**Who it is for**
- We sell survey aircraft from a catalogue to surveying firms, university labs and small mapping companies. They map quarries, forests and pipelines far from any runway.
- They need a fixed-wing survey drone that takes off and lands vertically (VTOL) and stays up for half a working day.

**Targets**
- Payload: 5 kg, camera included.
- Flight time: 4 h, at no more than 35 m/s so that pictures stay sharp.
- Hover: 4 minutes per flight. The lift supply gives 5.5 kW at 44.4 V nominal, which customers' chargers suit.
- A failed lift battery must still allow a landing.
- Empty mass with batteries and camera: 32 kg at most.
- Loads: 3 g in turns and gusts; touchdown at 1 m/s.

**Size and handling**
- Assembled: within 4.4 m span and 2.5 m length.
- Packed: nothing over 2.2 m.
- Two people rig it with hand tools in 20 minutes.
- Whatever hits the ground can be changed from outside with one tool.

**Must fit**
- Our mapping camera: body 100 x 72 mm, 106 mm deep, 0.62 kg, four M3 threads on 80 x 30 mm, looking straight down.

**Environment and safety**
- Flying from 0 to 35 °C, dry weather; parked in sun up to 60 °C.
- A hand-operated stop must cut all propulsion without the autopilot.
- If fuel is carried, a leak must end outside, away from electrics.

**Volume and cost**
- 100 a year.
- Parts and labour below €20,000 each.
- Processes and suppliers are open.

**Design reasoning**

## Four hours rules out batteries for cruise

I budget 25.1 kg empty, but take 38 kg at take-off for the load cases: 28 kg empty, 5.5 kg of fuel and the 4.4 kg of payload beyond the camera. That is 373 N.

With a lift-to-drag ratio of 8, assumed low because the lift rotors stand in the wind, drag is 47 N. At 30 m/s that takes 1.4 kW, or 2.3 kW at the shaft with a 60 % propeller. Electric cruise for 4 h would need about 11 kWh, or 55 kg of cells at 0.2 kWh/kg, against a limit of 32 kg for the whole aircraft. A petrol engine burning 0.55 kg/kWh uses 1.3 kg/h, so 5.5 kg lasts about 4.3 h. I choose a 60 cc two-stroke boxer of 5 kW.

Tilting the lift rotors would save the second propulsion system, but they would then need a generator for cruise. Four fixed lift rotors and one petrol pusher are simpler. A pusher also keeps exhaust and propeller behind the camera.

## Rotors that leave the wing alone

The wing has about 0.87 m² within a 3.92 m span. At a lift coefficient of 1.2 it stalls at 24 m/s, so 30 m/s is a usable survey speed.

Two booms under the wing carry the rotors at x ±615 mm. The 28-inch discs, 355 mm in radius, clear the fuselage's widest side by 104 mm. Fore and aft they stand 967 mm apart, which leaves 257 mm between discs. The wing's chord there is 263 mm, so almost none of it lies in the wash.

The rotors hang under the booms. Above them, each pod would stand in the faster air behind its disc. The price is that the blades turn only about 270 mm above the ground.

The pusher blocks a tail on the fuselage, so the booms carry two fins with a stabiliser between them, 0.82 m behind the wing's trailing edge.

## Lift power and a failed battery

Laden, the balance point lies near y 109, so each front rotor holds 105 N. The chosen motors give 160 N each, 640 N together, or 1.7 times the weight. Hover takes on average about 1.2 kW at each shaft, or 2.8 N m at an estimated 4,100 rpm; each motor gives 3.5 N m continuously and 6 N m at peak.

Ideal hover power is 3.7 kW; with 67 % overall efficiency it is 5.5 kW, or 124 A. Four minutes take 8.3 Ah. One 16 Ah pack would do that, but its failure would end the flight. I use two 8 Ah packs, each with its own plug, 175 A fuse and contactor. Either can feed hover for almost four minutes when full.

Each 100 A speed controller lies on a finned aluminium cover in the boom, in air drawn by its rotor. Its branch has a 100 A fuse on the power board, which carries the 80 A of full thrust. Without it, the packs' two 175 A fuses would let a shorted controller draw 350 A through leads and contacts made for 100 A. It opens before them: a 100 A fuse of the same type needs only about (100/175)² = 33 % of the heat to melt. The hover is lost all the same, because three rotors can't hold the aircraft.

## Carrying the booms through a plug-in wing

A one-piece wing breaks the 2.2 m packing limit, so each half plugs in on a carbon tube. At 3 g, half the weight is 560 N acting about 0.7 m out: 392 N m. A 30 x 26 mm tube, ground by 0.06 mm for its fit, has a section modulus of 1,136 mm³ and sees 345 MPa. A 25 x 21 mm tube would see 509 MPa. A bent aluminium sleeve joins both sides at the wing's droop, and a 12 mm rear tube stops rotation.

The booms twist the wing. One rear rotor at full thrust with the front one idle gives 160 N x 0.52 m = 83 N m. The 0.8 mm polycarbonate skin is too soft for this. A 0.3 mm carbon liner at 45° has roughly thirteen times its shear stiffness: 0.3 x 30,000 against 0.8 x 850 N/mm. Plywood spars, carbon caps and poured foam complete the wing.

In each boom a 42 x 40 mm carbon tube does the work. The rear rotor gives 160 N x 416 mm = 67 N m, or 52 MPa in the plain tube and about 73 MPa beside the connector's opening with both rotors at full thrust. Doublers restore stiffness at the controller windows. Milled aluminium rings hold motors and wing bolts, and the boom shells are only fairings.

## Shapes that 100 aircraft can pay for

Laid-up sandwich shells would be lighter, but each needs hours of skilled hand work. The cost aim decides for sheet formed in hollow tools: 1.5 mm PET for the fuselage, because petrol doesn't harm it, and polycarbonate for wings, booms and stabiliser. The shells split where they leave the tool without undercuts.

There are 46 different nylon shapes. At an assumed €6,000 per injection mould, tooling would add about €2,760 per aircraft in the first year. I sinter them from PA12 powder, which also allows internal pockets. Most fuselage frames, and the decks, are flat birch plywood, laser-cut with tabs and slots. Ailerons and elevator are lengths of one hollow polycarbonate profile.

The elevator grows more than the carbon stabiliser. One lug locates it; the others, 3 mm thick, stand in 8 mm slots. From 20 to 60 °C the farthest slot moves 760 x 65e-6 x 40 = 2.0 mm, within the 2.5 mm on each side.

## Moving the surfaces

At 40 m/s and a hinge coefficient of 0.3, the elevator, 1,204 mm long and 42 mm deep behind its hinge, needs about 0.6 N m. The servos give 1.2 N m continuously and 2.4 N m at peak. The same servo drives ailerons, rudders and throttle through equal 20 mm arms.

## Legs that fail before their yokes

Rear legs carry 80 % of the weight, so each stops about 15 kg. Their vertical stiffness is about 147 N/mm, and touchdown at 1 m/s, with the rotors still holding the weight, gives √(147,000 x 15) = 1,500 N. Bending at the yoke is 298 N m. With the thrust along it, the 22 x 3 mm tube in 7075-T6 sees 406 MPa against a yield near 500 MPa.

Each pair meets in one milled yoke, where equal sideways bending moments cancel. A plywood brace takes the twist from the rear legs' rake. One M5 bolt, reached through the belly, frees a leg.

## Fuel, wires and the stop

A 7.5 litre bladder lies in a closed polyethylene shell with a drain hose through the keel. A leaking bladder therefore drains outside, and it needs no air vent. Between 20 and 60 °C, though, its petrol gains 7.5 x 0.00095 x 40 = 0.3 litres, so it needs a relief valve leading overboard. This must open above the petrol's own pressure in a 3 g turn and below what the shell bears; both are to be worked out. The fuel hoses, though, cross the tail bay beside the ignition.

Blind-mate connectors at wing roots and saddles carry 100 A power contacts and signals. Tail leads run inside the booms, with folded slack at their plugs. A nose button opens both lift contactors through one contact and the ignition's cut circuit through another.

## Building and rigging

The frames, tank shell and sleeve go into one fuselage half before the other closes it. Wings are skinned round their liners, then filled with foam. In the field the wings plug in and latch, two bolts hold each boom, and the tail slides onto both booms as one unit. The rear hatch gives access to the tank lid and ignition.

Lift packs must be changed one at a time: with both out, the balance point moves close to the rear feet. For storage the tail comes off first. Each fin needs a screwed-on skid that touches down before the propeller; its length and the booms' load are to be worked out.

## Check against the brief

- **Payload 5 kg:** lift is sufficient. Room and fixings for the 4.4 kg beyond the camera aren't in the model yet. A 3 mm camera plate would be at its limit in a 1 m/s landing with the full load. At 5 mm it sees (3/5)² = 36 % of that bending stress, and the M3 screws through it are 10 mm long. The landing is to be tested.
- **Flight time 4 h:** estimated 4.3 h, to be flown.
- **Speed:** 30 m/s by calculation, against a stall at 24 m/s; to be flown.
- **Hover 4 minutes; 5.5 kW at 44.4 V:** 8.3 of 16 Ah by calculation; hover draw and controller temperature are to be tested. At 35 °C thinner air raises the draw to 5.5 x √(308/288) = 5.7 kW, a miss: take-off mass must stay below about 37 kg, or the buyer be asked for more power.
- **Failed lift battery:** hover current is within one pack's fuse, full thrust isn't: 320 A against 175 A. The autopilot needs a limit of 175 A for this case, which leaves at most (175/124)^(2/3) = 1.26 times the weight. Landing on one pack is to be tested.
- **Empty mass 32 kg:** budget 25.1 kg. The heavier sheet shells may bring it to about 28 kg; to be weighed.
- **Assembled size:** met, 3.92 x 2.22 m.
- **Packed length:** met, 1.93 m for a wing.
- **3 g:** joiner at 345 MPa, not yet shown to hold: the tube's guaranteed bending strength is still to be specified. The whole wing is to be load-tested.
- **Touchdown at 1 m/s:** legs at 406 MPa if both rear feet land together; to be drop-tested. One landing first may stop up to twice the mass, at up to √2 x 406 = 574 MPa, above the yield: its share is to be worked out, and the tube thickened to suit. At 1.5 m/s they may bend permanently.
- **Rigging in 20 minutes:** to be tested.
- **Ground parts:** met for the legs, with one bolt each; foot and sole are glued to the leg and change with it. Met for changing the pusher's propeller: the spinner's button-head M5 screw takes the propeller screws' 3 mm key, where a cap screw would need a second key, of 4 mm. Missed for protecting it: it clears the ground by only 60 mm and strikes it if the tail drops by about 5°, so the fins need their skids.
- **Camera:** fits its four threads and looks through a belly window, 9 mm below its lens.
- **0 to 35 °C, and 60 °C parked:** missed for a full bladder, which has no relief valve yet. The rest is to be tested; PET has little margin above 60 °C.
- **Stop:** provided for by separate contacts; to be tested.
- **Fuel leak:** missed for the hoses, which share the tail bay with the ignition, though holes in the keel drain it. Both hoses, the relief valve's line and all their joints must go into petrol-proof sleeves that drain through the keel. How these close round the stopper and the filler, and fall to the keel all the way, is to be worked out. A bladder leak runs out of the drained shell; to be tested.
- **100 a year and €20,000:** the formed sheet, laser-cut plywood and mould-free nylon serve both; not costed, so €20,000 isn't shown until parts and labour are priced.

Two further weaknesses remain. A failed lift motor can't be replaced by the other three. The autopilot must therefore be set to keep hover below 30 m and 5 m/s, within 10 m of the middle of a circle cleared of people, and to stop everything if one fails. With 1 s to notice it and 2.5 s of fall, the aircraft drifts 17.5 m further. In that first second the other three rotors tip it and may push it sideways with as much as its weight: that adds 5 m and, at the 9.8 m/s gained, another 25 m in the fall. Half the span adds 2 m: the circle has a radius of 60 m. Whether customers can clear that in forests and quarries is still to be asked. Changing to and from cruise leaves it at higher speed; the strip to be cleared for this is to be sized from test flights. Full elevator may bow the slender stabiliser by about 8 mm. This stays open: if the elevator's hinge would bind at that bow, which is to be calculated, the stabiliser needs a stiffer tube or liner.

## Loose petrol, low propeller

The bladder's relief valve, the fuel hoses' sleeves, the fins' skids and the room and fixings for the rest of the payload aren't yet in the model that follows; all of them hold up its release.

design.py (build123d, millimetres) builds the pieces and their assembly, and ends with product, the parts list, where each made piece names the folder of its shop programs. Part 1 of 5:

FILE: design.py
"""VTOL fixed-wing survey drone: twin booms, four inverted lift rotors and a petrol pusher.

x runs along the span to port, y aft, z up. Port pieces are drawn; starboard ones are their mirror images.
"""
import functools
import math

from build123d import *


ADD, CUT, KEEP = Mode.ADD, Mode.SUBTRACT, Mode.INTERSECT
ON_FLOOR = (Align.CENTER, Align.CENTER, Align.MIN)
BOND = 0.15  # glue line
SPLIT = 0.08  # half of the glue line between two shells
SEAM = 0.3  # gap on each side of a hatch's or cover's seam
EDGE_BREAK = 0.5
PC_SHRINK, PET_SHRINK = 0.006, 0.005  # of the formed shells
CLEAR = {2: 2.4, 3: 3.4, 4: 4.5, 5: 5.5}  # clearance holes
INSERT_LENGTH = {3: 4, 4: 6}
PILOT = 1.8  # for 2.2 thread-forming screws
TEE_NUT, TEE_FLANGE = (4, 3.8), (10, 0.8)  # M3: across, long

# The fuselage's is polyester (PET), which petrol doesn't harm; wings, booms and tail, where no fuel comes, are faced with polycarbonate
FUSELAGE = [(y, half, top, bottom, (top + bottom) / 2, full) for y, half, top, bottom, full in (
    # y, half width, top, bottom, fullness (2 is an ellipse)
    (-882, 0, 305, 305, 2), (-868, 28, 330, 281, 2), (-820, 64, 364, 254, 2.05), (-740, 103, 404, 232, 2.1),
    (-600, 141, 458, 214, 2.25), (-400, 156, 494, 208, 2.4), (-200, 154, 497, 209, 2.6), (0, 146, 478, 212, 2.8),
    (200, 134, 453, 219, 2.8), (400, 112, 434, 238, 2.8), (600, 82, 413, 262, 2.5), (740, 56, 392, 283, 2.3))]
FUSELAGE_WALL, FUSELAGE_END, FUSELAGE_STEP = 1.5, 714, 45
LINING = FUSELAGE_WALL + 0.2  # the depth of what is glued inside the shells
FRONT_HATCH = [(-758, 540, 0), (-758, 358, 30), (-480, 420, 900), (-112, 438, 55), (-112, 540, 0)]  # y, z, corner radius
REAR_HATCH = [(338, 480, 0), (338, 400, 25), (612, 378, 20), (612, 480, 0)]
CAMERA_Y = -140
BELLY_HATCH = [(CAMERA_Y + 75, 170, 0), (CAMERA_Y + 75, 226, 18), (CAMERA_Y - 75, 226, 18), (CAMERA_Y - 75, 170, 0)]
HATCHES = (FRONT_HATCH, REAR_HATCH, BELLY_HATCH)
FRONT_HATCH_SCREWS = [(-749, 72), (-560, 33), (-200, 37)]  # y, angle round the section on the port side
REAR_HATCH_SCREWS = [(347, 72), (603, 72)]
BELLY_SCREWS = [(CAMERA_Y - 66, 288), (CAMERA_Y + 66, 288)]
LEDGE_WALL, LEDGE_UNDER_SHELL, LEDGE_UNDER_HATCH, LEDGE_JOINT = 2, 10, 16, -435
LEDGES = {"nose": (FRONT_HATCH, FRONT_HATCH_SCREWS, -900, LEDGE_JOINT - SPLIT), "shoulder": (FRONT_HATCH, FRONT_HATCH_SCREWS, LEDGE_JOINT + SPLIT, 0),
          "rear": (REAR_HATCH, REAR_HATCH_SCREWS, 0, 900), "belly": (BELLY_HATCH, BELLY_SCREWS, -900, 0)}  # hatch, screws, from y, to y
GNSS_Y, WHIP_Y, WHIP_BASE = (-76, 655), 231, (20, 15, 20)  # the base: across its foot, across its top, high
SMA, SMA_PITCH, SMA_HOLE, SMA_NUT, SMA_SEAL, SEAL_SQUEEZED = 6.35, 0.706, 6.5, 2, 1.5, 1.25  # 1/4-36 UNS
PITOT_Z, PITOT_TIP, PITOT_D = 365, -873, 4
PITOT_BODY_D, PITOT_BODY, STATIC_PORT, PITOT_END = 7, (76, 90), 94, 104  # behind the tip
KILL_SWITCH, ARM_BUTTON, FILLER, STOP_BUTTON = (470, 5), (-780, 0), (385, 5), (-730, 0)  # y, angle on the port side
NUT_SAG = (0.25, 0.55, 0.2, 0.45)  # how far the shell's curve keeps each one's nut from the hole
TAPE_W, TAPE_T, TAPE_NOTCH, DRAIN_D = 30, 0.4, 2, 6  # inside the seam of the two halves

PLY, THICK_PLY, THIN_PLY, FIREWALL = 4, 6, 3, 12
NOSE_FRAME_Y, FRONT_LEG_FRAME_Y, MAIN_FRAME_Y, CRADLE_FRAME_Y = -700, -409, -49, 96
REAR_LEG_FRAME_Y, TAIL_FRAME_Y = 218, 322
ENGINE_FRAME_Y, ENGINE_FRAME_TOP, ENGINE_FOOT = 560, 286, 10
DRAIN_Y = [y + 12 for y in (MAIN_FRAME_Y, CRADLE_FRAME_Y, REAR_LEG_FRAME_Y, TAIL_FRAME_Y, ENGINE_FRAME_Y)]  # the low point of each bay
CENTRE_RIB_X, CENTRE_RIB_T, CENTRE_RIB_Z, CENTRE_TENON = 94, 4, (390, 440, 429), (410, 25)  # bottom, top in front and behind; middle, height
RING_LENGTH, RING_WALL, RING_SHOULDER = 36, 1.5, 4  # round the firewall
RAIL_H, RAIL_X = 28, 110
TRAY_Z, DECK_Z, ENGINE_DECK_Z = 284, 352, 272  # undersides
TRAY_HALF, DECK_HALF, TAB, TAB_X, ENGINE_TAB_X = 98, 114, 24, 55, 25
TANK_W, TANK_H, TANK_R, TANK_END_R, TANK_WALL, TANK_Z, STOPPER_D = 214, 114, 35, 15, 2, 337, 25  # a tight shell round a bladder of 7.5 litres
TANK_LINER, TANK_PAD, TANK_END_GAP = 3, (60, 30, 8), 7  # sponge takes up the scatter of moulding, and swell
TANK_Y0, TANK_Y1 = MAIN_FRAME_Y + PLY + TANK_END_GAP, TAIL_FRAME_Y - TANK_END_GAP
TANK_MOUTH, TANK_RIM, TANK_LID, GASKET, GASKET_SQUEEZED = (84, 48), 14, 2, 2, 1.6  # the bladder comes out here, under the rear hatch
BLADDER_WALL, BLADDER_GAP, NUT_RING, NUT_RING_TAP = 0.5, 0.3, 7, 6
VENT_Y, VENT_D, VENT_HEAD, VENT_PIPE = 280, 12, 2.5, 20  # in the shell's floor, with a hose through the keel

# ---- Equipment
PACK, PACK_Y, STRAP_PITCH, STRAP_W, STRAP_T = (80, 196, 69), -301, 110, 20, 1.2
MAT, MAT_X = (14, 196, 2), (32, 90)
AVIONICS_PACK, PACK_GAP, IGNITION_PACK, IGNITION_PACK_AT = (39, 138, 57), 44, (39, 70, 39), (44, 462)  # the first lies in the gap between the lift packs
CONTACTOR, FUSE, BATTERY_SOCKET, BATTERY_PLUG, STANDBY = (40, 70, 26), (22, 60, 26), (22, 36, 24), (22, 36, 30), (26, 36, 12)
CONTACTOR_AT, FUSE_AT, BATTERY_SOCKET_AT, STANDBY_Y, FLANGE = (22, -565), (54, -574), (64, -648), -640, (10, 3)  # flange: long, thick
POWER_D, MAIN_D, SIGNAL_D, LOOM_D, THIN_D, CORE_D = 4.2, 7.5, 4, 6, 2.4, 1.4
OVER_SLEEVE, THROUGH_FRAMES = 440, 416  # heights of the harness in the fuselage
POWER_LANES, LOOM_LANE, LANES = (42, 36.5, 31, 25.5), 50, {"whip": -14, "antenna": -7, "ignition": 7, "throttle": 14, "stop": 20}  # x of its cables
PAD, AUTOPILOT_AT, RADIO_AT, IGNITION_AT = (40, 70, 3), (-20, CAMERA_Y), (-72, CAMERA_Y), (-25, 500)
POWER_BOARD, POWER_BOARD_AT = (130, 76, 3.2), (0, -470)
SERVO_BOARD, SERVO_BOARD_AT = (90, 64, 1.6), (52, -169)
BOARD_EDGE, BOARD_R, STANDOFF = 5, 3, 10
BATTERY_PADS_X, BATTERY_PADS_Y, OUTPUT_PADS_X, OUTPUT_PADS_Y, SENSE_PLUG = (8, 45), -29, (49, 35, 21, 7), 28, (48, -14)  # on the power board
BATTERY_TERMINAL, OUTPUT_TERMINAL, PIN_PITCH, PIN_HOLE = (5, 13), (4, 10), 2.54, 1.475  # press-fit power elements of 250 and 180 A: rows of pins, and the block's side
BATTERY_TERMINALS, OUTPUT_TERMINALS = ([(side * x, y) for side in (1, -1) for x in xs] for xs, y in ((BATTERY_PADS_X, BATTERY_PADS_Y), (OUTPUT_PADS_X, OUTPUT_PADS_Y)))
BRANCH_FUSE, BRANCH_FUSES = (12, 41, 16), [(x, 0) for x in (-28, -10, 10, 28)]  # one for each controller; fuse, screws and terminals are drawn as one
FUSE_PINS_Y = (-15, 15)  # the middle of each terminal's pins
FUSE_TERMINALS = [(x, y + pins_y) for x, y in BRANCH_FUSES for pins_y in FUSE_PINS_Y]
SERVO_BOARD_PLUGS = {"battery": (-38, 0), "sense": (-26, -26), "autopilot": (5, -25), "port": (18, 24), "starboard": (-14, 24), "engine": (39, 9), "camera": (39, -9)}
DAMPER_PITCH, DAMPER_H, CAMERA_PLATE, CAMERA_SCREW_PITCH, WINDOW_D = (64, 84), 15, (104, 104, 5), (80, 30), 72

# ---- Legs
FOOT_X, FRONT_FOOT_Y, REAR_FOOT_Y, ANKLE_Z, SPLAY, RAKE = 265, -430, 245, 8, 40, 8.6
LEG_D, LEG_WALL, LEG_START, LEG_END = 22, 3, 8, 343
FOOT_D, FOOT_T, SOLE_T = 44, 5, 2
LEG_PLAY, LEG_GROUND = 0.05, 42  # ground off its upper end, and how far
SOCKET_ALONG, SOCKET_HALF, SOCKET_MOUTH = 321, 16, 20  # from the ankle to the leg's bolt; from there to a socket's side, and to its mouth
YOKE_T, YOKE_TOP, YOKE_BEAM, YOKE_HALF, YOKE_FILLET, YOKE_CORNER = 38, 277, 20, 79, 11, 2
YOKE_SCREWS, YOKE_TAP, YOKE_WASHER = [(x, 268) for x in (-72, -22, 22, 72)], 11, (10, 5.3, 1)  # x, z; the washer is ISO 7089 M5
BRACE_T, BRACE_LOW, BRACE_TENON = 12, 228, (243, 18)  # the tenon: middle, height

# ---- Wing, in its own frame: x from the root, y from the root's leading edge, z from the chord plane
WING = Pos(150, -4, 411) * Rot(X=-1.5) * Rot(Y=1.5)  # 1.5 deg of incidence, 1.5 deg of droop
PANEL, ROOT_CHORD, TIP_CHORD, ROOT_THICK, TIP_THICK = 1530, 310, 155, 43, 19
CAMBER, TRAILING_LAND, PRINT_WALL = 0.02, 0.7, 1.4
SKIN, STAB_SKIN, LINER, RESIN = 0.8, 0.9, 0.3, 0.1  # the faces, the carbon liner glued under them
INSIDE, STAB_INSIDE = (face + BOND + LINER + RESIN for face in (SKIN, STAB_SKIN))
TIP = [  # beyond the panel: x, leading edge, chord, thickness, rise
    (0, 155, 155, 19, 0), (35, 159, 152, 18, 0), (70, 165, 147, 17, 1), (105, 173, 140, 16, 3), (140, 185, 130, 14, 7),
    (175, 203, 115, 12, 13), (205, 226, 96, 10, 21), (235, 257, 71, 7, 30), (260, 294, 41, 5, 39), (279, 330, 12, 2, 47)]
TIP_SPIGOT = 16  # the tip is a piece of its own
SPAR_AT, CAP, WEB, SPAR_START, SPAR_LENGTH = 0.3, (10, 2), THICK_PLY, 7, 1505  # fraction of the chord
JOINER, JOINER_YZ, JOINER_IN, JOINER_BLOCK = (30, 26), (135, 5.5), 125, 32
REAR_TUBE, REAR_TUBE_YZ, REAR_TUBE_IN, TUBE_END = (12, 8), (238, 4.5), 45, 295
REAR_SOCKET_D, REAR_SOCKET_LENGTH = 15, 62
SLEEVE_D, SLEEVE_WALL, SLEEVE_BEND_R, SLEEVE_HOLE, HONED = 36, 3.2, 300, 39, 128
JOINER_PLAY, TUBE_PLAY = 0.06, 0.05  # ground off the tubes
RIB_X, WEB_HOLES_X, WEB_HOLE_D = {"Inner rib": 70, "Joiner rib": 287}, (370, 790, 1200), 10  # these holes even out the foam's pressure
LANCE_HOLE, AIR_HOLE, POUR_HOLE = (14, (212, 5)), (6, (164, 5)), (7, (908, 3))  # for the foam: in both ribs, in line with the root plug's window; in the rear spar
CONDUIT, CONDUIT_YZ, SERVO_CONDUIT, CONDUIT_IN = (18, 17), (186, 5), (8, 7), 3
PLUG, PLUG_NOSE, SOCKET_DEEP, ROOT_PLUG_YZ = (13, 64, 20), (10, 60, 10), 22, (191, 5)
POWER_PITCH, FIRST_POWER_PIN, LOOM_PIN = 11, -9.5, -23  # along a plug: four contacts of 6 mm, and a field of 4 x 3 signal contacts at 3 mm pitch
CHAMBER, CHAMBER_YZ, CHAMBER_WALL, OVER_PLUG = (44, 62, 20), (179, 6.5), 2, 13.3  # where the leads fan out to the boom's plug, and the height of the aileron's lead there
LATCH_AT, LATCH_SCREWS, KEEPER_Y, LATCH_T, KEEPER_NECK, KEEPER_HEAD = (30, 186), (-14, 12), -45, 1.5, 5, 8

# ---- Control surfaces: one hollow profile, in the hinge's frame (x along it, y aft, the horn below)
NOSE_R, SURFACE_CHORD, PROFILE_WALL, PROFILE_WEB, WIRE_D, WIRE_BORE = 6, 42, 0.8, 1, 2, 2.3
WIRE_POINT, LUG_BORE = 0.6, 2.2
FLANK = math.degrees(math.atan2(NOSE_R - TRAILING_LAND, SURFACE_CHORD))  # the slots stand square to one flank
CUT_OUT, REAR_SPAR_Y = -7.5, -13
LUG_T, LUG_TAB, LUG_SLOT, FREE_SLOT, HORN_SLOT, LUG_SLOT_END, HORN_SLOT_END, SLOT_R = 3, 5, 3.6, 8, 3.3, 7, 15, 1.5
ARM, ROD, THROTTLE_ROD, BALL_LENGTH = 20, 60, 390, 7
HORN_SHOE, HORN_BLADE, HORN_EYE = (17, 39, 1.4), 5, 4.5  # the shoe: along the span, back from the hinge, thick
SERVO, SERVO_AXIS, SERVO_TOP, SERVO_LUG, SERVO_LUG_T = (15, 35.5, 32.5), 8, -3.5, 8, 2
AILERON_HINGE, AILERON_SPAN, AILERON_LUGS, AILERON_DROOP = (965, 268, 2.6), (-63, 563), (-40, 250, 535), 3.5
ELEVATOR_HINGE, ELEVATOR_SPAN, ELEVATOR_LUGS = (0, 118, 0), (-602, 602), (-560, -200, 200, 560)
RUDDER_Z, RUDDER_SPAN, RUDDER_WIRE = 124, (-144, 9), (-157, 21)
THROTTLE_SHAFT = (10, 794, 277)

# ---- Boom, in its own frame: on its centre line, y as in the aircraft
BOOM = Pos(615, 0, 356)
ROTOR_Y = (-315, 652)
BOOM_ROWS = [(y, half, top, bottom, 0, full) for y, half, top, bottom, full in (
    (-399, 0, 0, 0, 2.1), (-382, 28, 17, -17, 2.2), (-350, 44, 28, -27, 2.3), (-315, 49, 31, -30, 2.3), (-280, 44, 31, -30, 2.3),
    (-245, 32, 29, -28, 2.1), (-195, 27, 27, -27, 2), (-50, 27, 27, -27, 2), (45, 29, 24.5, -30, 2), (260, 29, 24.5, -30, 2),
    (370, 27, 27, -27, 2), (530, 27, 27, -27, 2), (582, 33, 29, -28, 2.1), (617, 44, 31, -30, 2.3), (652, 49, 31, -30, 2.3),
    (687, 44, 30, -29, 2.3), (722, 32, 28, -27, 2.1), (770, 26, 26, -26, 2), (990, 24, 24, -24, 2), (1110, 24, 24, -24, 2))]
BOOM_WALL, BOOM_END, BOOM_R, BOOM_END_R = 1.2, 1085, 27, 24
BOOM_TUBE, BOOM_TUBE_START, RING_D, RING_BORE = (42, 40), -338, 46.2, 42.2  # the carbon tube inside the shells, and the rings on it
TAIL_COLLAR_D = 45.1
FORMER_T, LEAD_SLOT, LEAD_SLOT_Y = 10, (30, 16), 72  # the slot lies so far from each rotor
SADDLE = [(y, half, top, 2 * 18 - top, 18, 2.6) for y, half, top in (
    (-55, 0, 18), (-25, 14, 28), (10, 19, 36), (45, 22, 41), (120, 23, 38), (250, 22, 35), (300, 20, 33), (345, 14, 27), (360, 12, 24))]
SADDLE_ENDS = (-22, 338)
BOLT_Y, BOLT_WELL, WELL_PATCH = (60, 236), 10.6, (16, 0.2)  # the rear bolt lies under a patch of tape
POST, POST_TOP, POST_FILLET, BOLT_PLATE, LOCK_WASHER = (12, 14), 36, 3.2, (26, 16, 4), (9, 5.4, 1.8)
SADDLE_PLUG, BOOM_RIB_W = (176, 26), 26
MOTOR_PCD, MOTOR_ACCESS, MOTOR_FACE, MOUNT, MOUNT_SEAT = 36, 8, -24, (38, 40), -19.5  # the mount: wide, long; the seat of its screws
MOTOR_BASE_D, MOTOR_BASE_T, MOTOR_D, MOTOR_HUB = 60, 8, 82, 50

# ---- Speed controllers: each lies in its boom, on a finned cover in the air that its rotor draws
CONTROLLER_Y, ESC, ESC_SCREW_Y = (-124, 450), (30, 78, 17), 34
COVER, COVER_Z, COVER_SCREW_Y, COVER_OPENING = (31.4, 122, 2.5), -17, 55, (33.4, 125, 3)  # the opening is the lower shell's
COOLING_FIN, COOLING_FINS_X, COOLING_FIN_R = 1.5, (4.25, 9.6, 14.95), 30  # their tips follow the boom's round
BOOM_WINDOW, DOUBLER_D, DOUBLER_LENGTH = (32, 128, 4), 45, 170  # the doubler gives the tube back the stiffness that the window takes
FRAME_LENGTH, BRIDGE, BRIDGE_T, FORMER_PITCH = 140, 49, 6, 152  # the bridges that take the cover's screws begin so far from the middle
CONTROLLER_PLUG, PIGTAIL, LEAD_Z = (24, 36, 13), 12, -4  # a plug and its socket are drawn as one
MOTOR_PLUG, BULLET_PITCH, MOTOR_PLUG_AT = (9, 30, 28), 9.5, (29, 22)  # three insulated 6 mm bullets, drawn as one

# ---- Propellers: radius, chord, thickness
LIFT_BLADE = [(13, 22, 6), (22, 23, 6), (36, 27, 6.5), (55, 42, 6.5), (80, 66, 6), (105, 73, 5.5), (150, 67, 5), (200, 57, 4), (250, 47, 3.3), (300, 36, 2.6), (335, 27, 2), (350, 18, 1.5), (355, 9, 1)]
LIFT_PITCH, LIFT_HUB, PROP_PCD, PROP_BORE, PROP_CAP = 234, (38, 9), 20, 10, 3  # 28 x 9.2 inch
PUSHER_BLADE = [(14, 28, 13), (26, 28, 13), (45, 31, 11), (75, 38, 9), (115, 44, 7), (160, 42, 5.5), (205, 35, 4), (245, 26, 3), (268, 17, 2), (276, 8, 1.2)]
PUSHER_PITCH, PUSHER_HUB, PUSHER_PCD = 254, (46, 18), 29  # 22 x 10 inch
PROP_ANGLE, PUSHER_ANGLE = (31, 128, -44, 48), 43  # port front, port rear, starboard front, starboard rear

FIN = [(-111, 1156, 157, 6), (-104, 1143, 169, 14.5), (0, 1088, 197, 21), (268, 1211, 121, 14.5), (278, 1219, 115, 12), (284, 1234, 101, 6)]  # z, leading edge, chord, thickness
FIN_RAKE, FIN_PAD, SPIGOT, SPIGOT_BORE, FIN_SCREW_Y, FIN_KEY = 10, 10, 66, 28, (1034, 1062), (6, 8)
TAIL_CONE, FIN_TONGUE, FIN_HOLLOW = 75, 40, 0.7  # the fin is joined at the boom's seam
STAB = Pos(0, 1130, 442)  # level, so that the elevator trims with travel to spare
STAB_CHORD, STAB_THICK, STAB_SCREW_Y, STAB_LEAD_Y, STAB_LEAD_SLOT = 160, 19.4, (42, 98), 22, (14, 9, 3)
STAB_HALF = BOOM.position.X - FIN_PAD - 0.2
STAB_TUBE, STAB_TUBE_Y, STAB_RIB_W, STAB_TUBE_IN = (12, 10), 87, 22, 8

# ---- Engine: 60 cc two-stroke boxer
ENGINE_Z, ENGINE_BOLTS, BUSH, BUSH_NECK, ENGINE_STANDOFF = 336, (70, 54), (18, 6), (10, FIREWALL / 2), (12, 18)
ENGINE_Y = FUSELAGE_END + BUSH[1] + ENGINE_STANDOFF[1]
BACK_PLATE, CYLINDER_Y, EXHAUST_X, EXHAUST_Z, EXHAUST_BOLT_Y, PUSHER_Y = 10, (62, 47), 64, -30, 15, 896


# ======== Shapes that several pieces share

def block(x0, x1, y0, y1, z0, z1):
    return Solid.make_box(x1 - x0, y1 - y0, z1 - z0, Plane((x0, y0, z0)))


def pin(d, z0, z1):
    return Solid.make_cylinder(d / 2, z1 - z0, Plane((0, 0, z0)))


def pad(w, h, r, z0, z1):
    """A block with round upright corners, centred on z."""
    with BuildPart() as part:
        with BuildSketch(Plane.XY.offset(z0)):
            RectangleRounded(w, h, r)
        extrude(amount=z1 - z0)
    return part.part


def turned(*outline):
    """A body of revolution about z, from (radius, z) corners."""
    with BuildPart() as part:
        with BuildSketch(Plane.XZ):
            Polygon(*outline, align=None)
        revolve(axis=Axis.Z)
    return part.part


def twin(at):
    """The place of the starboard mate of what stands at `at`."""
    p = Plane(at)
    return Plane((-p.origin.X, p.origin.Y, p.origin.Z), (p.x_dir.X, -p.x_dir.Y, -p.x_dir.Z), (-p.z_dir.X, p.z_dir.Y, p.z_dir.Z)).location


def both(*places):
    return [*places, *map(twin, places)]


def grid(pitch):
    return [(sx * pitch[0] / 2, sy * pitch[1] / 2) for sy in (-1, 1) for sx in (-1, 1)]


def ring(pcd, start=45):
    return [Rot(Z=start + 90 * k) * Pos(pcd / 2, 0) for k in range(4)]


def curve(points, closed=False):
    count = len(points) - (not closed)
    return Edge.make_spline([Vector(p) for p in points], periodic=closed, parameters=[k / count for k in range(count + 1)])


ALONG_X, ALONG_Y, UPSIDE_DOWN = Rot(Y=90), Rot(X=-90), Rot(Y=180)  # turn z to +x, to +y, to -z


def blend(rows, y):
    """A hull's sizes at y, on smooth curves through its rows that close round at the nose."""
    s = [math.sqrt(r[0] - rows[0][0]) for r in rows]
    v = math.sqrt(max(y - rows[0][0], 0))
    k = min(sum(a <= v for a in s) - 1, len(s) - 2)
    h = s[k + 1] - s[k]
    t = (v - s[k]) / h

    def slope(i, c):
        p, q = ((rows[j + 1][c] - rows[j][c]) / (s[j + 1] - s[j]) for j in (max(i - 1, 0), min(i, len(s) - 2)))
        return 2 * p * q / (p + q) if p * q > 0 else 0

    return [(1 - t) ** 2 * ((1 + 2 * t) * rows[k][c] + t * h * slope(k, c)) + t * t * ((3 - 2 * t) * rows[k + 1][c] + (t - 1) * h * slope(k + 1, c)) for c in range(1, 6)]


def hull_row(rows, y, inset=0.0):
    """Half width, top, bottom, widest line and fullness at y, `inset` under the outer face."""
    near = [(blend(rows, y + inset * math.sin(a)), inset * math.cos(a)) for a in (math.radians(d) for d in range(-84, 85, 6))] if inset else [(blend(rows, y), 0)]
    least, most = (min, max) if inset >= 0 else (max, min)
    return (least(r[0] - d for r, d in near), least(r[1] - d for r, d in near), most(r[2] + d for r, d in near), *blend(rows, y)[3:])


def hull_point(row, angle):
    half, top, bottom, mid, full = row
    c, s = math.cos(math.radians(angle)), math.sin(math.radians(angle))
    r = (abs(c) ** full + abs(s) ** full) ** (-1 / full)
    return half * r * c, mid + (top - mid if s > 0 else mid - bottom) * r * s


def hull_stations(rows, inset, step):
    nose, end = rows[0][0] + inset, rows[-1][0] - 6
    stations = [nose + d for d in (0.2, 0.9, 2.2, 4.5, 8, 13, 20, 29, 41, 56, 75, 100, 130, 165) if d < 4 * step]
    count = round((end - stations[-1]) / step)
    return stations + [stations[-1] + (end - stations[-1]) * k / count for k in range(1, count + 1)]


def hull(rows, inset, step, seam):
    """The body lofted through a hull's sections; seam: the angle at which each section starts."""
    sections = []
    for y in hull_stations(rows, inset, step):
        row = hull_row(rows, y, inset)
        sections.append(Wire([curve([(x, y, z) for x, z in (hull_point(row, seam + 360 * k / 32) for k in range(32))], closed=True)]))
    return Solid.make_loft(sections)


@functools.cache
def fuselage(inset=0.0, seam=180):
    return hull(FUSELAGE, inset, FUSELAGE_STEP, seam)


@functools.cache
def boom(inset=0.0, seam=270):
    return hull(BOOM_ROWS, inset, 20, seam)


def hull_section(rows, y0, y1, inset):
    """The largest outline (x, z) that fits in a hull from y0 to y1."""
    a, b = hull_row(rows, y0, inset), hull_row(rows, y1, inset)
    mid = (a[3] + b[3]) / 2
    points = [min(hull_point(a, t), hull_point(b, t), key=lambda p: math.hypot(p[0], p[1] - mid)) for t in (90 + 360 * k / 32 for k in range(32))]
    return Face(Wire([curve(points, closed=True)]))


def on_fuselage(y, angle):
    """A place on the fuselage's outer face, with z pointing out of it."""
    def at(y, angle):
        x, z = hull_point(hull_row(FUSELAGE, y), angle)
        return Vector(x, y, z)
    along, across = at(y + 1, angle) - at(y - 1, angle), at(y, angle - 0.5) - at(y, angle + 0.5)
    return Plane(at(y, angle), across, across.cross(along)).location


def screw_places(screws):
    """Each on the port side, then its starboard mate."""
    return [at for screw in screws for at in both(on_fuselage(*screw))]


def wing_at(x):
    """Leading edge, chord, thickness and camber; the trailing edge is straight."""
    chord = ROOT_CHORD + (TIP_CHORD - ROOT_CHORD) * x / PANEL
    return ROOT_CHORD - chord, chord, ROOT_THICK + (TIP_THICK - ROOT_THICK) * x / PANEL, CAMBER


def stab_at(x):
    return 0, STAB_CHORD, STAB_THICK, 0


def foil_point(section, k, inset=0.0):
    """(y, z) on a NACA four-digit section; k runs from -1 at the lower trailing edge, by the nose, to 1 at the upper."""
    edge, chord, thick, camber = section

    def outer(k):
        u, r = k * k, abs(k)
        half = 5 * thick * (0.2969 * r - 0.126 * u - 0.3516 * u ** 2 + 0.2843 * u ** 3 - 0.1036 * u ** 4) + TRAILING_LAND * u
        return edge + chord * u, math.copysign(half, k) + 4 * camber * chord * u * (1 - u)

    (y, z), (y0, z0), (y1, z1) = outer(k), outer(k - 1e-5), outer(k + 1e-5)
    run = math.hypot(y1 - y0, z1 - z0)
    return y + inset * (z1 - z0) / run, z - inset * (y1 - y0) / run


def foil_z(section, y, side, inset=0.0):
    k = math.sqrt((y - section[0]) / section[1])
    for _ in range(4):
        k += (y - foil_point(section, side * k, inset)[0]) / (2 * k * section[1])
    return foil_point(section, side * k, inset)[1]


def foil_wire(section, place, inset=0.0, end=1.0):
    """A closed section up to `end` of the chord; place turns (y, z) into a point in space."""
    points = [place(*foil_point(section, math.sqrt(end) * k / 14, inset)) for k in range(-14, 15)]
    return Wire([curve(points), Edge.make_line(points[-1], points[0])])


def panel(section_at, x0, x1, inset=0.0):
    """A straight-tapered panel, or the room `inset` under its face, which ends short of the trailing edge."""
    return Solid.make_loft([foil_wire(section_at(x), lambda y, z: (x, y, z), inset, 0.93 if inset > 0 else 1) for x in (x0, x1)], ruled=True)


def panel_half(section_at, x0, x1, side, inset=0.0):
    """The upper (1) or lower (-1) half of a panel, carried on past the chord plane."""
    wires = []
    for x in (x0, x1):
        points = [(x, *foil_point(section_at(x), side * k / 16, inset)) for k in range(17)]
        corners = [points[-1], (x, points[-1][1], -side * (4 + inset)), (x, points[0][1], -side * (4 + inset)), points[0]]
        wires.append(Wire([curve(points), *(Edge.make_line(a, b) for a, b in zip(corners, corners[1:]))]))
    return Solid.make_loft(wires, ruled=True)


def skin(section_at, x0, x1, side, y1=400, thick=SKIN):
    """One moulded skin of a panel."""
    with BuildPart() as part:
        add(panel_half(section_at, x0 - 5, x1 + 5, side))
        add(block(x0, x1, -10, y1, *sorted((side * SPLIT, side * 60))), mode=KEEP)
        add(panel_half(section_at, x0 - 5, x1 + 5, side, thick), mode=CUT)
    return part.part


def mandrel(section_at, x0, x1, face):
    """What a liner is laid round and cured on."""
    return Pos(0, RESIN / 2) * panel(section_at, x0, x1, face + BOND + LINER)


def liner(section_at, x0, x1, y1, face):
    """A cured carbon shell that lines both skins back to y1 and runs unbroken round the nose."""
    with BuildPart() as part:
        add(Pos(0, 2 * RESIN) * panel(section_at, x0, x1, face + BOND))  # resin collects in the seam of the nose
        add(block(x0 - 5, x1 + 5, y1, 400, -40, 40), mode=CUT)
        add(mandrel(section_at, x0 - 5, x1 + 5, face), mode=CUT)
    return part.part


def towards(start, end):
    """A place at start whose z points at end."""
    way = Vector(end) - Vector(start)
    return Plane(start, z_dir=way).location, way.length


def on_panel(section_at, x, y, side):
    """A place on a panel's upper or lower face, with z pointing out of it."""
    def at(x, y):
        return Vector(x, y, foil_z(section_at(x), y, side))
    span, chord = at(x + 1, y) - at(x - 1, y), at(x, y + 1) - at(x, y - 1)
    return Plane(at(x, y), span, span.cross(chord) * side).location


def rounded_outline(corners, grow=0.0):
    """A hatch's outline in side view, (y, z), grown all round."""
    with BuildSketch() as sketch:
        Polygon(*[c[:2] for c in corners], align=None)
        for y, z, radius in corners:
            if radius:
                fillet(sketch.vertices().sort_by_distance((y, z, 0))[0], radius)
        if grow:
            offset(amount=grow, kind=Kind.INTERSECTION)
    return sketch.sketch.face()


def across(corners, grow=0.0):
    """That outline, carried right across the fuselage."""
    return Solid.extrude(Plane.YZ.offset(-200) * rounded_outline(corners, grow), (400, 0, 0))


def insert_hole(at, d, deep):
    """For a heat-set insert whose top is at `at`."""
    return at * pin(d + 1, -deep, 3)


# ======== Places

def hinge_frames():
    """For each kind of surface: its hinge, the turn of its linkage about it, and the way its servo's case points."""
    rake = math.radians(FIN_RAKE)
    edge = FIN[2][1] + FIN[2][2] + RUDDER_Z * math.tan(rake)
    rudder = Plane((0, edge - SURFACE_CHORD / math.cos(rake), RUDDER_Z), (0, -math.sin(rake), -math.cos(rake)), (1, 0, 0)).location
    return {"aileron": (Pos(AILERON_HINGE), -1.5, 1), "elevator": (Pos(ELEVATOR_HINGE), 0, -1), "rudder": (rudder, 3, 1)}


HINGE = {name: at for name, (at, _, _) in hinge_frames().items()}
LINK = {name: at * Rot(X=turn) for name, (at, turn, _) in hinge_frames().items()}
SERVO_WAY = {name: way for name, (_, _, way) in hinge_frames().items()}
THROTTLE = Pos(THROTTLE_SHAFT) * Rot(X=180)
SERVO_MID = SERVO[1] / 2 - SERVO_AXIS  # from the output shaft to the middle of the case
SERVO_HOLE_Y, SERVO_HOLE_X = SERVO[1] / 2 + SERVO_LUG / 2, SERVO_TOP - SERVO[2] / 2
BAY = {name: LINK[name] * Pos(0, -ROD + SERVO_WAY[name] * SERVO_MID) for name in LINK}  # the middle of each servo
THROTTLE_BAY = THROTTLE * Pos(0, THROTTLE_ROD - SERVO_MID)
BAY_X, BAY_HALF, BAY_LEDGE, BAY_SCREWS = (-51, 15), 31, 2, [(x, y) for x in (-44, 8.5) for y in (-24, 24)]


def bay_screws(name, section_at):
    return [on_panel(section_at, p.X, p.Y, -1) for p in ((BAY[name] * Pos(x, y, -8)).position for x, y in BAY_SCREWS)]


def servo_screws(bay):
    return [bay * Pos(SERVO_HOLE_X, s * SERVO_HOLE_Y, -SERVO_LUG_T / 2) * UPSIDE_DOWN for s in (-1, 1)]


TO_WING = WING.inverse() * BOOM  # from the boom's frame to the wing's
BOOM_STATION = (TO_WING * Pos(0, SADDLE_PLUG[0], 40)).position.X
ROOT_PLUG = Pos(0, *ROOT_PLUG_YZ) * ALONG_X
BOOM_PLUG = Pos(0, *SADDLE_PLUG)
LATCH = on_panel(wing_at, *LATCH_AT, 1) * Rot(Z=-90)
KEEPER = on_panel(wing_at, LATCH_AT[0] + KEEPER_Y, LATCH_AT[1], 1)
POSTS = [Pos(0, y, POST_TOP) for y in BOLT_Y]
WELLS = [on_panel(wing_at, p.X, p.Y, 1) for p in ((TO_WING * at * Pos(0, 0, 16)).position for at in POSTS)]
BOOM_RIB_X = (BOOM_STATION - BOOM_RIB_W / 2, BOOM_STATION + BOOM_RIB_W / 2)
CHAMBER_X = BOOM_RIB_X[0] - CHAMBER[0]
AILERON_CONDUIT = towards((BOOM_RIB_X[1] - CONDUIT_IN, CONDUIT_YZ[0], OVER_PLUG), BAY["aileron"].position + Vector(BAY_X[0] + CONDUIT_IN, 0, 0))
ELEVATOR_CONDUIT = towards((STAB_RIB_W - CONDUIT_IN - STAB_HALF, STAB_LEAD_Y, 0), BAY["elevator"].position + Vector(BAY_X[0] + CONDUIT_IN, 0, 0))
HIPS = [Pos(FOOT_X, FRONT_FOOT_Y, ANKLE_Z) * Rot(Y=-SPLAY) * Rot(Z=180), Pos(FOOT_X, REAR_FOOT_Y, ANKLE_Z) * Rot(Y=-SPLAY)]
LEGS = [hip * Rot(X=RAKE) for hip in HIPS]
LEG_LEAN = math.degrees(math.acos(Plane(LEGS[0]).z_dir.Z))
FEET = [Pos(leg.position.X, leg.position.Y) * Rot(Z=math.degrees(math.atan2(Plane(leg).z_dir.X, -Plane(leg).z_dir.Y))) for leg in LEGS]
YOKES = [Pos(0, FRONT_LEG_FRAME_Y + THICK_PLY) * Rot(Z=180), Pos(0, REAR_LEG_FRAME_Y)]  # each with y = 0 on its frame
LEG_HOLE_AT = SOCKET_ALONG / math.cos(math.radians(RAKE))
LEG_BOLTS = [leg * Pos(0, 0, LEG_HOLE_AT) * Rot(Y=way * 90) * Pos(0, 0, SOCKET_HALF) for leg, way in zip(LEGS, (1, -1))]
BORES, CROSS_HOLES = (both(YOKES[1].inverse() * at) for at in (LEGS[1] * Pos(0, 0, LEG_END), LEG_BOLTS[1]))  # in a yoke's frame: each bore's end, and each bolt's seat
YOKE_TAPS = [Pos(x, 0, z) * ALONG_Y for x, z in YOKE_SCREWS]
BOLT_WAY = (11, 12, 70)  # through the belly to each leg's bolt: diameter, from, to
ANTENNAS = [on_fuselage(y, 90) for y in (*GNSS_Y, WHIP_Y)]
ON_SEAL, ON_NUT, PROUD = Pos(0, 0, SEAL_SQUEEZED), Pos(0, 0, SEAL_SQUEEZED + SMA_NUT), Pos(0, 0, 0.1)  # PROUD: on the paint
UNDER_SEAL = Pos(0, 0, -FUSELAGE_WALL - SEAL_SQUEEZED)
PITOT = Pos(0, PITOT_TIP, PITOT_Z) * ALONG_Y
PANEL_HOLES = [(on_fuselage(*place), 12.2) for place in (KILL_SWITCH, ARM_BUTTON, FILLER, STOP_BUTTON)]
DRAINS = [on_fuselage(y, 270) for y in (*DRAIN_Y, VENT_Y)]
LEAD_WINDOW = (PLUG[1] - 8, PLUG[0] + 2, 5.5)
HATCH_SCREWS = screw_places([*FRONT_HATCH_SCREWS, *REAR_HATCH_SCREWS, *BELLY_SCREWS])
UNDER_HATCH = Pos(0, 0, -LINING - BOND)
ENGINE = Pos(0, ENGINE_Y, ENGINE_Z)
ENGINE_MOUNTS = [Pos(x, FUSELAGE_END, ENGINE_Z + z) * ALONG_Y for x, z in grid(ENGINE_BOLTS)]
SILENCERS = [ENGINE * Pos(s * EXHAUST_X, y, EXHAUST_Z) for s, y in zip((1, -1), CYLINDER_Y)]
PUSHER = Pos(0, PUSHER_Y, ENGINE_Z) * Rot(Y=-PUSHER_ANGLE) * ALONG_Y
PODS = both(*[BOOM * Pos(0, y) for y in ROTOR_Y])
MOTORS = [pod * Pos(0, 0, MOTOR_FACE) * UPSIDE_DOWN for pod in PODS]
ROTORS = [pod * Pos(0, 0, MOTOR_FACE) * Rot(Z=a) * UPSIDE_DOWN for pod, a in zip(PODS, PROP_ANGLE)]
CONTROLLER_BAYS = both(*[BOOM * Pos(0, y) for y in CONTROLLER_Y])
COVERS = [bay * Pos(0, 0, COVER_Z) for bay in CONTROLLER_BAYS]
DECK_TOP, TRAY_TOP, ENGINE_DECK_TOP = DECK_Z + PLY, TRAY_Z + PLY, ENGINE_DECK_Z + PLY
BOARD_HOLES = [(at[0] + x, at[1] + y, size[2]) for size, at in ((POWER_BOARD, POWER_BOARD_AT), (SERVO_BOARD, SERVO_BOARD_AT))
               for x, y in grid((size[0] - 2 * BOARD_EDGE, size[1] - 2 * BOARD_EDGE))]
CONTACTORS, FUSES, BATTERY_SOCKETS = both(Pos(*CONTACTOR_AT, TRAY_TOP)), both(Pos(*FUSE_AT, TRAY_TOP)), both(Pos(*BATTERY_SOCKET_AT, TRAY_TOP) * Rot(Z=90))
TRAY_UNITS = [(at, size) for places, size in ((CONTACTORS, CONTACTOR), (FUSES, FUSE), (BATTERY_SOCKETS, BATTERY_SOCKET)) for at in places]
TRAY_SCREWS = [at * Pos(0, s * (size[1] + FLANGE[0]) / 2) for at, size in TRAY_UNITS for s in (-1, 1)]
DAMPER_HOLES = [(x, CAMERA_Y + y) for x, y in grid(DAMPER_PITCH)]
CAMERA_Z = DECK_Z - DAMPER_H - CAMERA_PLATE[2]
WINDOW_Z = blend(FUSELAGE, CAMERA_Y)[2] + 5


# ======== Fuselage

@functools.cache
def fuselage_half():
    with BuildPart() as part:
        add(fuselage())
        add(block(SPLIT, 200, -900, FUSELAGE_END, 150, 550), mode=KEEP)
        add(fuselage(FUSELAGE_WALL), mode=CUT)
        add([across(hatch, SEAM) for hatch in HATCHES], mode=CUT)
        extrude(Plane.YZ * wing_openings(), amount=200, dir=(1, 0, 0), mode=CUT)
        add([at * pin(d, z0, z1) for at, d, z0, z1 in fuselage_holes()], mode=CUT)
    return part.part


def wing_openings(x=123, gap=(SLEEVE_HOLE - SLEEVE_D) / 2):
    """For the joiner sleeve, the wing's leads and the rear socket where they pass x, as (y, z)."""
    sleeve, leads, socket = [Pos(p.Y, p.Z) for p in ((WING * Pos(x - WING.position.X, *yz)).position for yz in (JOINER_YZ, ROOT_PLUG_YZ, REAR_TUBE_YZ))]
    with BuildSketch() as sketch:
        for at, d in ((sleeve, SLEEVE_D), (socket, REAR_SOCKET_D)):
            with Locations(at):
                Circle(d / 2 + gap)
        with Locations(leads):
            RectangleRounded(*LEAD_WINDOW)
    return sketch.sketch


def fuselage_holes():
    """Place, diameter, and from where to where along the place's z: legs, their bolts, antennas, drains and pitot."""
    return [*[(leg * Rot(X=180), LEG_D + 0.6, 7 - SOCKET_ALONG, 62 - SOCKET_ALONG) for leg in LEGS], *[(at, *BOLT_WAY) for at in LEG_BOLTS],
            *[(at, SMA_HOLE, -6, 4) for at in ANTENNAS], *[(at, DRAIN_D, -6, 4) for at in DRAINS], (PITOT * Rot(X=180), PITOT_D + 0.1, -68, -44)]


def make_port_fuselage():
    with BuildPart() as part:
        add(fuselage_half())
        add([at * pin(d, -6, 4) for at, d in PANEL_HOLES], mode=CUT)  # switches and filler
    return part.part


def make_starboard_fuselage():
    return mirror(fuselage_half(), Plane.YZ)


def seam_tape(y0, y1, z0, z1):
    """Drawn wet through the frames' notches, and laid across the seam of the two halves."""
    with BuildPart() as part:
        add(fuselage(LINING))
        add(block(-TAPE_W / 2, TAPE_W / 2, y0, y1, z0, z1), mode=KEEP)
        add(fuselage(LINING + TAPE_T), mode=CUT)
        holes = [(ANTENNAS, 13, -6, 4), (DRAINS, DRAIN_D, -6, 4), (both(*LEG_BOLTS), *BOLT_WAY)]
        add([at * pin(*sizes) for places, *sizes in holes for at in places if y0 < at.position.Y < y1 and z0 < at.position.Z < z1], mode=CUT)
    return part.part


def make_nose_tape():
    return seam_tape(-860, LEG_BOLTS[0].position.Y - BOLT_WAY[0], 150, 300)


def make_keel_tape():
    return seam_tape(LEG_BOLTS[0].position.Y + BOLT_WAY[0], BELLY_HATCH[2][0] - LEDGE_UNDER_SHELL - 1, 150, 300)


def make_belly_tape():
    return seam_tape(BELLY_HATCH[0][0] + LEDGE_UNDER_SHELL + 1, FUSELAGE_END - RING_LENGTH - 1, 150, 300)


def make_crown_tape():
    return seam_tape(FRONT_HATCH[-1][0] + LEDGE_UNDER_SHELL + 1, REAR_HATCH[0][0] - LEDGE_UNDER_SHELL - 1, 400, 550)


def make_whip_base():
    foot, top, height = WHIP_BASE
    bore, glue = 6.3, 0.22
    return turned((bore, glue), (foot / 2, glue), (top / 2, height), (bore, height))


def hatch(corners, screws, seam):
    with BuildPart() as part:
        add(fuselage(0, seam))
        add(across(corners, -SEAM), mode=KEEP)
        add(fuselage(FUSELAGE_WALL, seam), mode=CUT)
        add([at * pin(CLEAR[3], -5, 2) for at in screw_places(screws)], mode=CUT)
    return part.part


def make_front_hatch():
    return hatch(FRONT_HATCH, FRONT_HATCH_SCREWS, 270)


def make_rear_hatch():
    return hatch(REAR_HATCH, REAR_HATCH_SCREWS, 270)


def make_belly_cover():
    with BuildPart() as part:
        add(hatch(BELLY_HATCH, BELLY_SCREWS, 90))
        add(Pos(0, CAMERA_Y) * pin(WINDOW_D + 6, WINDOW_Z - 6, WINDOW_Z + 3))
        with Locations((0, CAMERA_Y, WINDOW_Z + 3)):
            CounterBoreHole(WINDOW_D / 2 - 3, WINDOW_D / 2 + BOND, 3, 12)
    return part.part


@functools.cache
def ledge(name):
    """Glued inside the port shell under a hatch's seam, with a boss for each screw."""
    corners, screws, y0, y1 = LEDGES[name]
    screws = [on_fuselage(*p) for p in screws if y0 < p[0] < y1]
    camera_way = Pos(0, CAMERA_Y) * pad(CAMERA_PLATE[0] + 36, CAMERA_PLATE[1] + 14, 14, 180, 260)
    with BuildPart() as part:
        add(fuselage(LINING))
        add(across(corners, LEDGE_UNDER_SHELL) & block(SEAM, 190, y0, y1, 100, 600), mode=KEEP)
        add(fuselage(LINING + LEDGE_WALL), mode=CUT)
        add(camera_way if name == "belly" else across(corners, -LEDGE_UNDER_HATCH), mode=CUT)
        add([at * pin(9, -10, -LINING - 1) for at in screws])
        add([insert_hole(at * UNDER_HATCH, 3, 9) for at in screws], mode=CUT)
    return part.part


def make_port_nose_ledge():
    return ledge("nose")


def make_starboard_nose_ledge():
    return mirror(ledge("nose"), Plane.YZ)


def make_port_shoulder_ledge():
    return ledge("shoulder")


def make_starboard_shoulder_ledge():
    return mirror(ledge("shoulder"), Plane.YZ)


def make_port_rear_ledge():
    return ledge("rear")


def make_starboard_rear_ledge():
    return mirror(ledge("rear"), Plane.YZ)


def make_port_belly_ledge():
    return ledge("belly")


def make_starboard_belly_ledge():
    return mirror(ledge("belly"), Plane.YZ)


def make_pitot_holder():
    with BuildPart() as part:
        add(PITOT * Pos(0, -12) * pad(16, 38, 5, *PITOT_BODY))
        add(fuselage(LINING), mode=KEEP)
        with Locations(PITOT * Pos(0, 0, PITOT_BODY[1])):
            Hole(PITOT_BODY_D / 2 + BOND, 20)
    return part.part


def frame(y, thick, top=None, windows=(), tabs=(), holes=(), mortises=()):
    """A frame whose front face is y = 0. windows: (x, z, width, height, radius); tabs: (x, underside); holes: (x, z, d)."""
    _, high, low, *_ = hull_row(FUSELAGE, y + thick / 2, LINING)
    with BuildPart() as part:
        with BuildSketch(Plane.XZ):
            add(hull_section(FUSELAGE, y, y + thick, LINING))
            if top:
                with Locations((0, top)):
                    Rectangle(400, 300, align=(Align.CENTER, Align.MIN), mode=CUT)
            for x, z, w, h, r in windows:
                with Locations((x, z)):
                    RectangleRounded(w, h, r, mode=CUT)
            for x, z, w, h in (*mortises, *[(x, z + PLY / 2, TAB, PLY) for x, z in tabs]):
                with Locations((x, z), (-x, z)):
                    Rectangle(w + 0.25, h + 0.25, mode=CUT)
            for x, z, d in holes:
                with Locations((x, z)):
                    Circle(d / 2, mode=CUT)
        extrude(amount=-thick)
        add([block(-TAPE_W / 2 - 1, TAPE_W / 2 + 1, -1, thick + 1, *z) for z in ((0, low + TAPE_NOTCH), (high - TAPE_NOTCH, 600))], mode=CUT)
    return part.part


YOKE_HOLES = [(x, z, CLEAR[5]) for x, z in YOKE_SCREWS]
BRACE_MORTISE = (0, BRACE_TENON[0], BRACE_T, BRACE_TENON[1])
TANK_WINDOW = (0, TANK_Z, TANK_W + 2 * TANK_LINER, TANK_H + 2 * TANK_LINER, TANK_R + TANK_LINER)
CENTRE_MORTISE = (CENTRE_RIB_X, CENTRE_TENON[0], CENTRE_RIB_T, CENTRE_TENON[1])


def make_nose_frame():
    return frame(NOSE_FRAME_Y, PLY, 325, [(0, 258, 90, 30, 12)], [(TAB_X, TRAY_Z)])


def make_front_leg_frame():
    return frame(FRONT_LEG_FRAME_Y, THICK_PLY, 366, [(0, 320, 250, 40, 15)], [(TAB_X, TRAY_Z), (TAB_X, DECK_Z)], YOKE_HOLES)

def make_harness_comb():  # grips the cables where they pass the main frame
    power = sum(POWER_LANES) / len(POWER_LANES)
    seats = [*[(s * power, POWER_LANES[0] - POWER_LANES[-1], POWER_D) for s in (-1, 1)], *[(s * LOOM_LANE, 0, LOOM_D) for s in (-1, 1)], *[(x, 0, SIGNAL_D if lane == "throttle" else 3) for lane, x in LANES.items()]]
    with BuildPart() as part:
        with BuildSketch(Plane.XZ):
            with Locations((0, 8)):
                RectangleRounded(140, 34, 4)
            for x, spread, d in seats:
                with Locations((x, 0)):
                    SlotOverall(spread + d, d, mode=CUT) if spread else Circle(d / 2, mode=CUT)
                    Rectangle(2, 12, align=(Align.CENTER, Align.MAX), mode=CUT)
        extrude(amount=-MAT[2])
    return part.part


def make_main_frame():
    return frame(MAIN_FRAME_Y, PLY, None, [(0, 270, 170, 70, 30), (0, 417, 180, 80, 30)], [(TAB_X, DECK_Z)])


def make_cradle_frame():
    return frame(CRADLE_FRAME_Y, THICK_PLY, None, [TANK_WINDOW, (0, 428, 114, 38, 6), *[(x, 250, 44, 28, 13) for x in (-44, 44)]], mortises=[CENTRE_MORTISE, BRACE_MORTISE])


def make_rear_leg_frame():
    return frame(REAR_LEG_FRAME_Y, THICK_PLY, None, [TANK_WINDOW, (0, 421, 80, 24, 11)], holes=YOKE_HOLES, mortises=[CENTRE_MORTISE, BRACE_MORTISE])


def make_centre_rib():
    """Carries sleeve and rear socket, and passes the wing's loads by its tenons into two frames."""
    (low, front, rear), (middle, height) = CENTRE_RIB_Z, CENTRE_TENON
    y0, y1, end = CRADLE_FRAME_Y + THICK_PLY + BOND, REAR_LEG_FRAME_Y - BOND, REAR_LEG_FRAME_Y + 30
    with BuildPart() as part:
        with BuildSketch(Plane.YZ):
            Polygon((y0, low), (y1, low), (y1, rear), (y0 + 35, front), (y0, front), align=None)
            with Locations((CRADLE_FRAME_Y, middle)):
                Rectangle(end - CRADLE_FRAME_Y, height, align=(Align.MIN, Align.CENTER))
            add(wing_openings(CENTRE_RIB_X, 0.25), mode=CUT)
        extrude(amount=CENTRE_RIB_T / 2, both=True)
    return part.part


def make_tail_frame():
    return frame(TAIL_FRAME_Y, PLY, None, [(0, TANK_Z, *(size + 2 * TANK_RIM + 4 for size in TANK_MOUTH), 30), (0, 408, 110, 36, 16)], [(ENGINE_TAB_X, ENGINE_DECK_Z)])


def make_engine_frame():
    """Carries the engine deck's end on two feet that follow the tail's taper, beside the belly's tape."""
    back, tape, low = ENGINE_FRAME_Y + PLY, TAPE_W / 2 + 1, hull_row(FUSELAGE, ENGINE_FRAME_Y + PLY, LINING)[2]
    with BuildPart() as part:
        add(fuselage(LINING))
        add(block(-100, 100, ENGINE_FRAME_Y, back + ENGINE_FOOT, 200, ENGINE_FRAME_TOP), mode=KEEP)
        add(fuselage(LINING + LEDGE_WALL) & block(-100, 100, back, back + 2 * ENGINE_FOOT, 200, 300), mode=CUT)
        add([block(-tape, tape, back, back + 2 * ENGINE_FOOT, 200, 300), block(-tape, tape, ENGINE_FRAME_Y - 1, back + 1, 200, low + TAPE_NOTCH)], mode=CUT)
        with BuildSketch(Plane.XZ.offset(-back)):
            with Locations((-ENGINE_TAB_X, ENGINE_DECK_Z + PLY / 2), (ENGINE_TAB_X, ENGINE_DECK_Z + PLY / 2)):
                Rectangle(TAB + 2 * BOND, PLY + 2 * BOND)
        extrude(amount=PLY, mode=CUT)
    return part.part


FUEL_HOLE, FUEL_HOLE_D, SPARK_HOLE, GROMMET = (-12, 297), 12, (0, 373), (36, 24, 11)  # in the firewall; the plug caps pass the bare hole
FIREWALL_Y = FUSELAGE_END - FIREWALL


def firewall_outline(inset=0.0):
    return hull_section(FUSELAGE, FUSELAGE_END, FUSELAGE_END, LINING + RING_WALL + inset)


def make_firewall():
    with BuildPart() as part:
        with BuildSketch(Plane.XZ):
            add(firewall_outline(BOND))
            with Locations((THROTTLE_SHAFT[0] + (LUG_T + BALL_LENGTH) / 2, THROTTLE_SHAFT[2] + ARM)):
                RectangleRounded(13, 14, 4, mode=CUT)
            with Locations(SPARK_HOLE):
                RectangleRounded(*GROMMET, mode=CUT)
            with Locations(*[(x, ENGINE_Z + z) for x, z in grid(ENGINE_BOLTS)]):
                Circle(BUSH_NECK[0] / 2, mode=CUT)
            with Locations(FUEL_HOLE):
                Circle(FUEL_HOLE_D / 2, mode=CUT)
        extrude(amount=-FIREWALL)
    return part.part


def make_firewall_ring():
    """Follows the tail's taper, and seats the firewall against a shoulder that takes the pusher's thrust."""
    start, shoulder = FUSELAGE_END - RING_LENGTH, FIREWALL_Y - RING_SHOULDER
    with BuildPart() as part:
        add(fuselage(LINING))
        add(block(-100, 100, start, FUSELAGE_END, 200, 500), mode=KEEP)
        add(fuselage(LINING + LEDGE_WALL) & block(-100, 100, start - 1, shoulder, 200, 500), mode=CUT)
        for inset, y in ((0, FIREWALL_Y - BOND), (RING_SHOULDER, shoulder - 1)):
            extrude(Plane.XZ.offset(-y) * firewall_outline(inset), amount=RING_LENGTH, dir=(0, 1, 0), mode=CUT)
    return part.part


def deck(y0, y1, half0, half1, tab_x, tabs, slots=(), holes=()):
    """A floor between two frames, with a pair of tabs into each. slots: (x, y, width, length)."""
    y0, y1 = y0 + BOND, y1 - BOND
    with BuildPart() as part:
        with BuildSketch():
            Polygon((-half0, y0), (half0, y0), (half1, y1), (-half1, y1), align=None)
            for y, length in zip((y0, y1), tabs):
                with Locations((-tab_x, y), (tab_x, y)):
                    Rectangle(TAB, 2 * length)
            for x, y, w, h in slots:
                with Locations((x, y)):
                    RectangleRounded(w, h, 1 if min(w, h) < 12 or max(w, h) < 45 else 5, mode=CUT)
            for x, y, d in holes:
                with Locations((x, y)):
                    Circle(d / 2, mode=CUT)
        extrude(amount=PLY)
    return part.part


def strap_slots(x, y, width):
    return [(x + s * (width + STRAP_T) / 2, y, 4, STRAP_W + 2) for s in (-1, 1)]


PACKS_W = 2 * PACK[0] + PACK_GAP


def board_holes(k):
    return [(x, y, CLEAR[3]) for x, y, _ in BOARD_HOLES[4 * k:4 * k + 4]]


def make_battery_tray():  # carries the lift batteries' sockets, fuses, contactors and board
    nuts = [(at.position.X, at.position.Y, TEE_NUT[0]) for at in TRAY_SCREWS]
    return deck(NOSE_FRAME_Y + PLY, FRONT_LEG_FRAME_Y, TRAY_HALF, TRAY_HALF, TAB_X, (PLY, THICK_PLY), [(*POWER_BOARD_AT, 100, 70)], board_holes(0) + nuts)


def make_avionics_deck():
    straps = [slot for s in (-1, 1) for slot in strap_slots(0, PACK_Y + s * STRAP_PITCH / 2, PACKS_W)]
    vents = [(x, PACK_Y + y, 32, 50) for x in (-61, 61) for y in (-55, 55)]
    return deck(FRONT_LEG_FRAME_Y + THICK_PLY, MAIN_FRAME_Y, DECK_HALF, DECK_HALF, TAB_X, (THICK_PLY, PLY),
                [*straps, *vents, *strap_slots(0, PACK_Y, AVIONICS_PACK[0])], board_holes(1) + [(x, y, CLEAR[3]) for x, y in DAMPER_HOLES])


def make_deck_rail():  # stiffens the avionics deck under packs and payload
    y0, y1 = FRONT_LEG_FRAME_Y + THICK_PLY + 0.5, MAIN_FRAME_Y - 0.5
    with BuildPart() as part:
        with BuildSketch(Plane.YZ):
            Polygon((y0, 0), (y0, -RAIL_H / 2), (y0 + 60, -RAIL_H), (y1 - 60, -RAIL_H), (y1, -RAIL_H / 2), (y1, 0), align=None)
        extrude(amount=PLY / 2, both=True)
    return part.part


def make_battery_mat():  # keeps the packs from sliding under their straps
    return pad(*MAT[:2], 3, 0, MAT[2])


def make_engine_deck():
    servo = (THROTTLE_BAY * Pos(SERVO_HOLE_X + 4, 0)).position
    return deck(TAIL_FRAME_Y + PLY, ENGINE_FRAME_Y, 86, 58, ENGINE_TAB_X, (PLY, PLY),
                [*strap_slots(*IGNITION_PACK_AT, IGNITION_PACK[0]), (0, TAIL_FRAME_Y + 36, 100, 44), (servo.X, servo.Y, SERVO[2] + 10, SERVO[1] + 0.8)],
                [(at.position.X, at.position.Y, CLEAR[2]) for at in servo_screws(THROTTLE_BAY)])


def make_camera_plate():
    with BuildPart() as part:
        with BuildSketch():
            RectangleRounded(*CAMERA_PLATE[:2], 10)
            with Locations(*grid(DAMPER_PITCH), *grid(CAMERA_SCREW_PITCH)):
                Circle(CLEAR[3] / 2, mode=CUT)
            RectangleRounded(50, 56, 10, mode=CUT)
        extrude(amount=CAMERA_PLATE[2])
    return part.part


def make_foam_pad():
    return pad(*PAD[:2], 4, 0, PAD[2])


def tank_body(inset=0.0):
    with BuildPart() as part:
        with BuildSketch(Plane.XZ.offset(-inset)):
            RectangleRounded(TANK_W - 2 * inset, TANK_H - 2 * inset, TANK_R - inset)
        extrude(amount=TANK_Y0 - TANK_Y1 + 2 * inset)
        fillet([edge for face in part.faces().filter_by(Axis.Y) for edge in face.edges()], TANK_END_R - inset)
    return part.part


def lid_screws():
    """Evenly round the tank's mouth, in the middle of its rim."""
    long, high = TANK_MOUTH
    ends = [(Pos(s * (long - high) / 2, 0) * Rot(Z=a) * Pos(s * (high + TANK_RIM) / 2, 0)).position for s in (-1, 1) for a in (-30, 30)]
    return [*grid((long - high - 2, high + TANK_RIM)), *[(p.X, p.Y) for p in ends]]


LID_SCREWS = lid_screws()
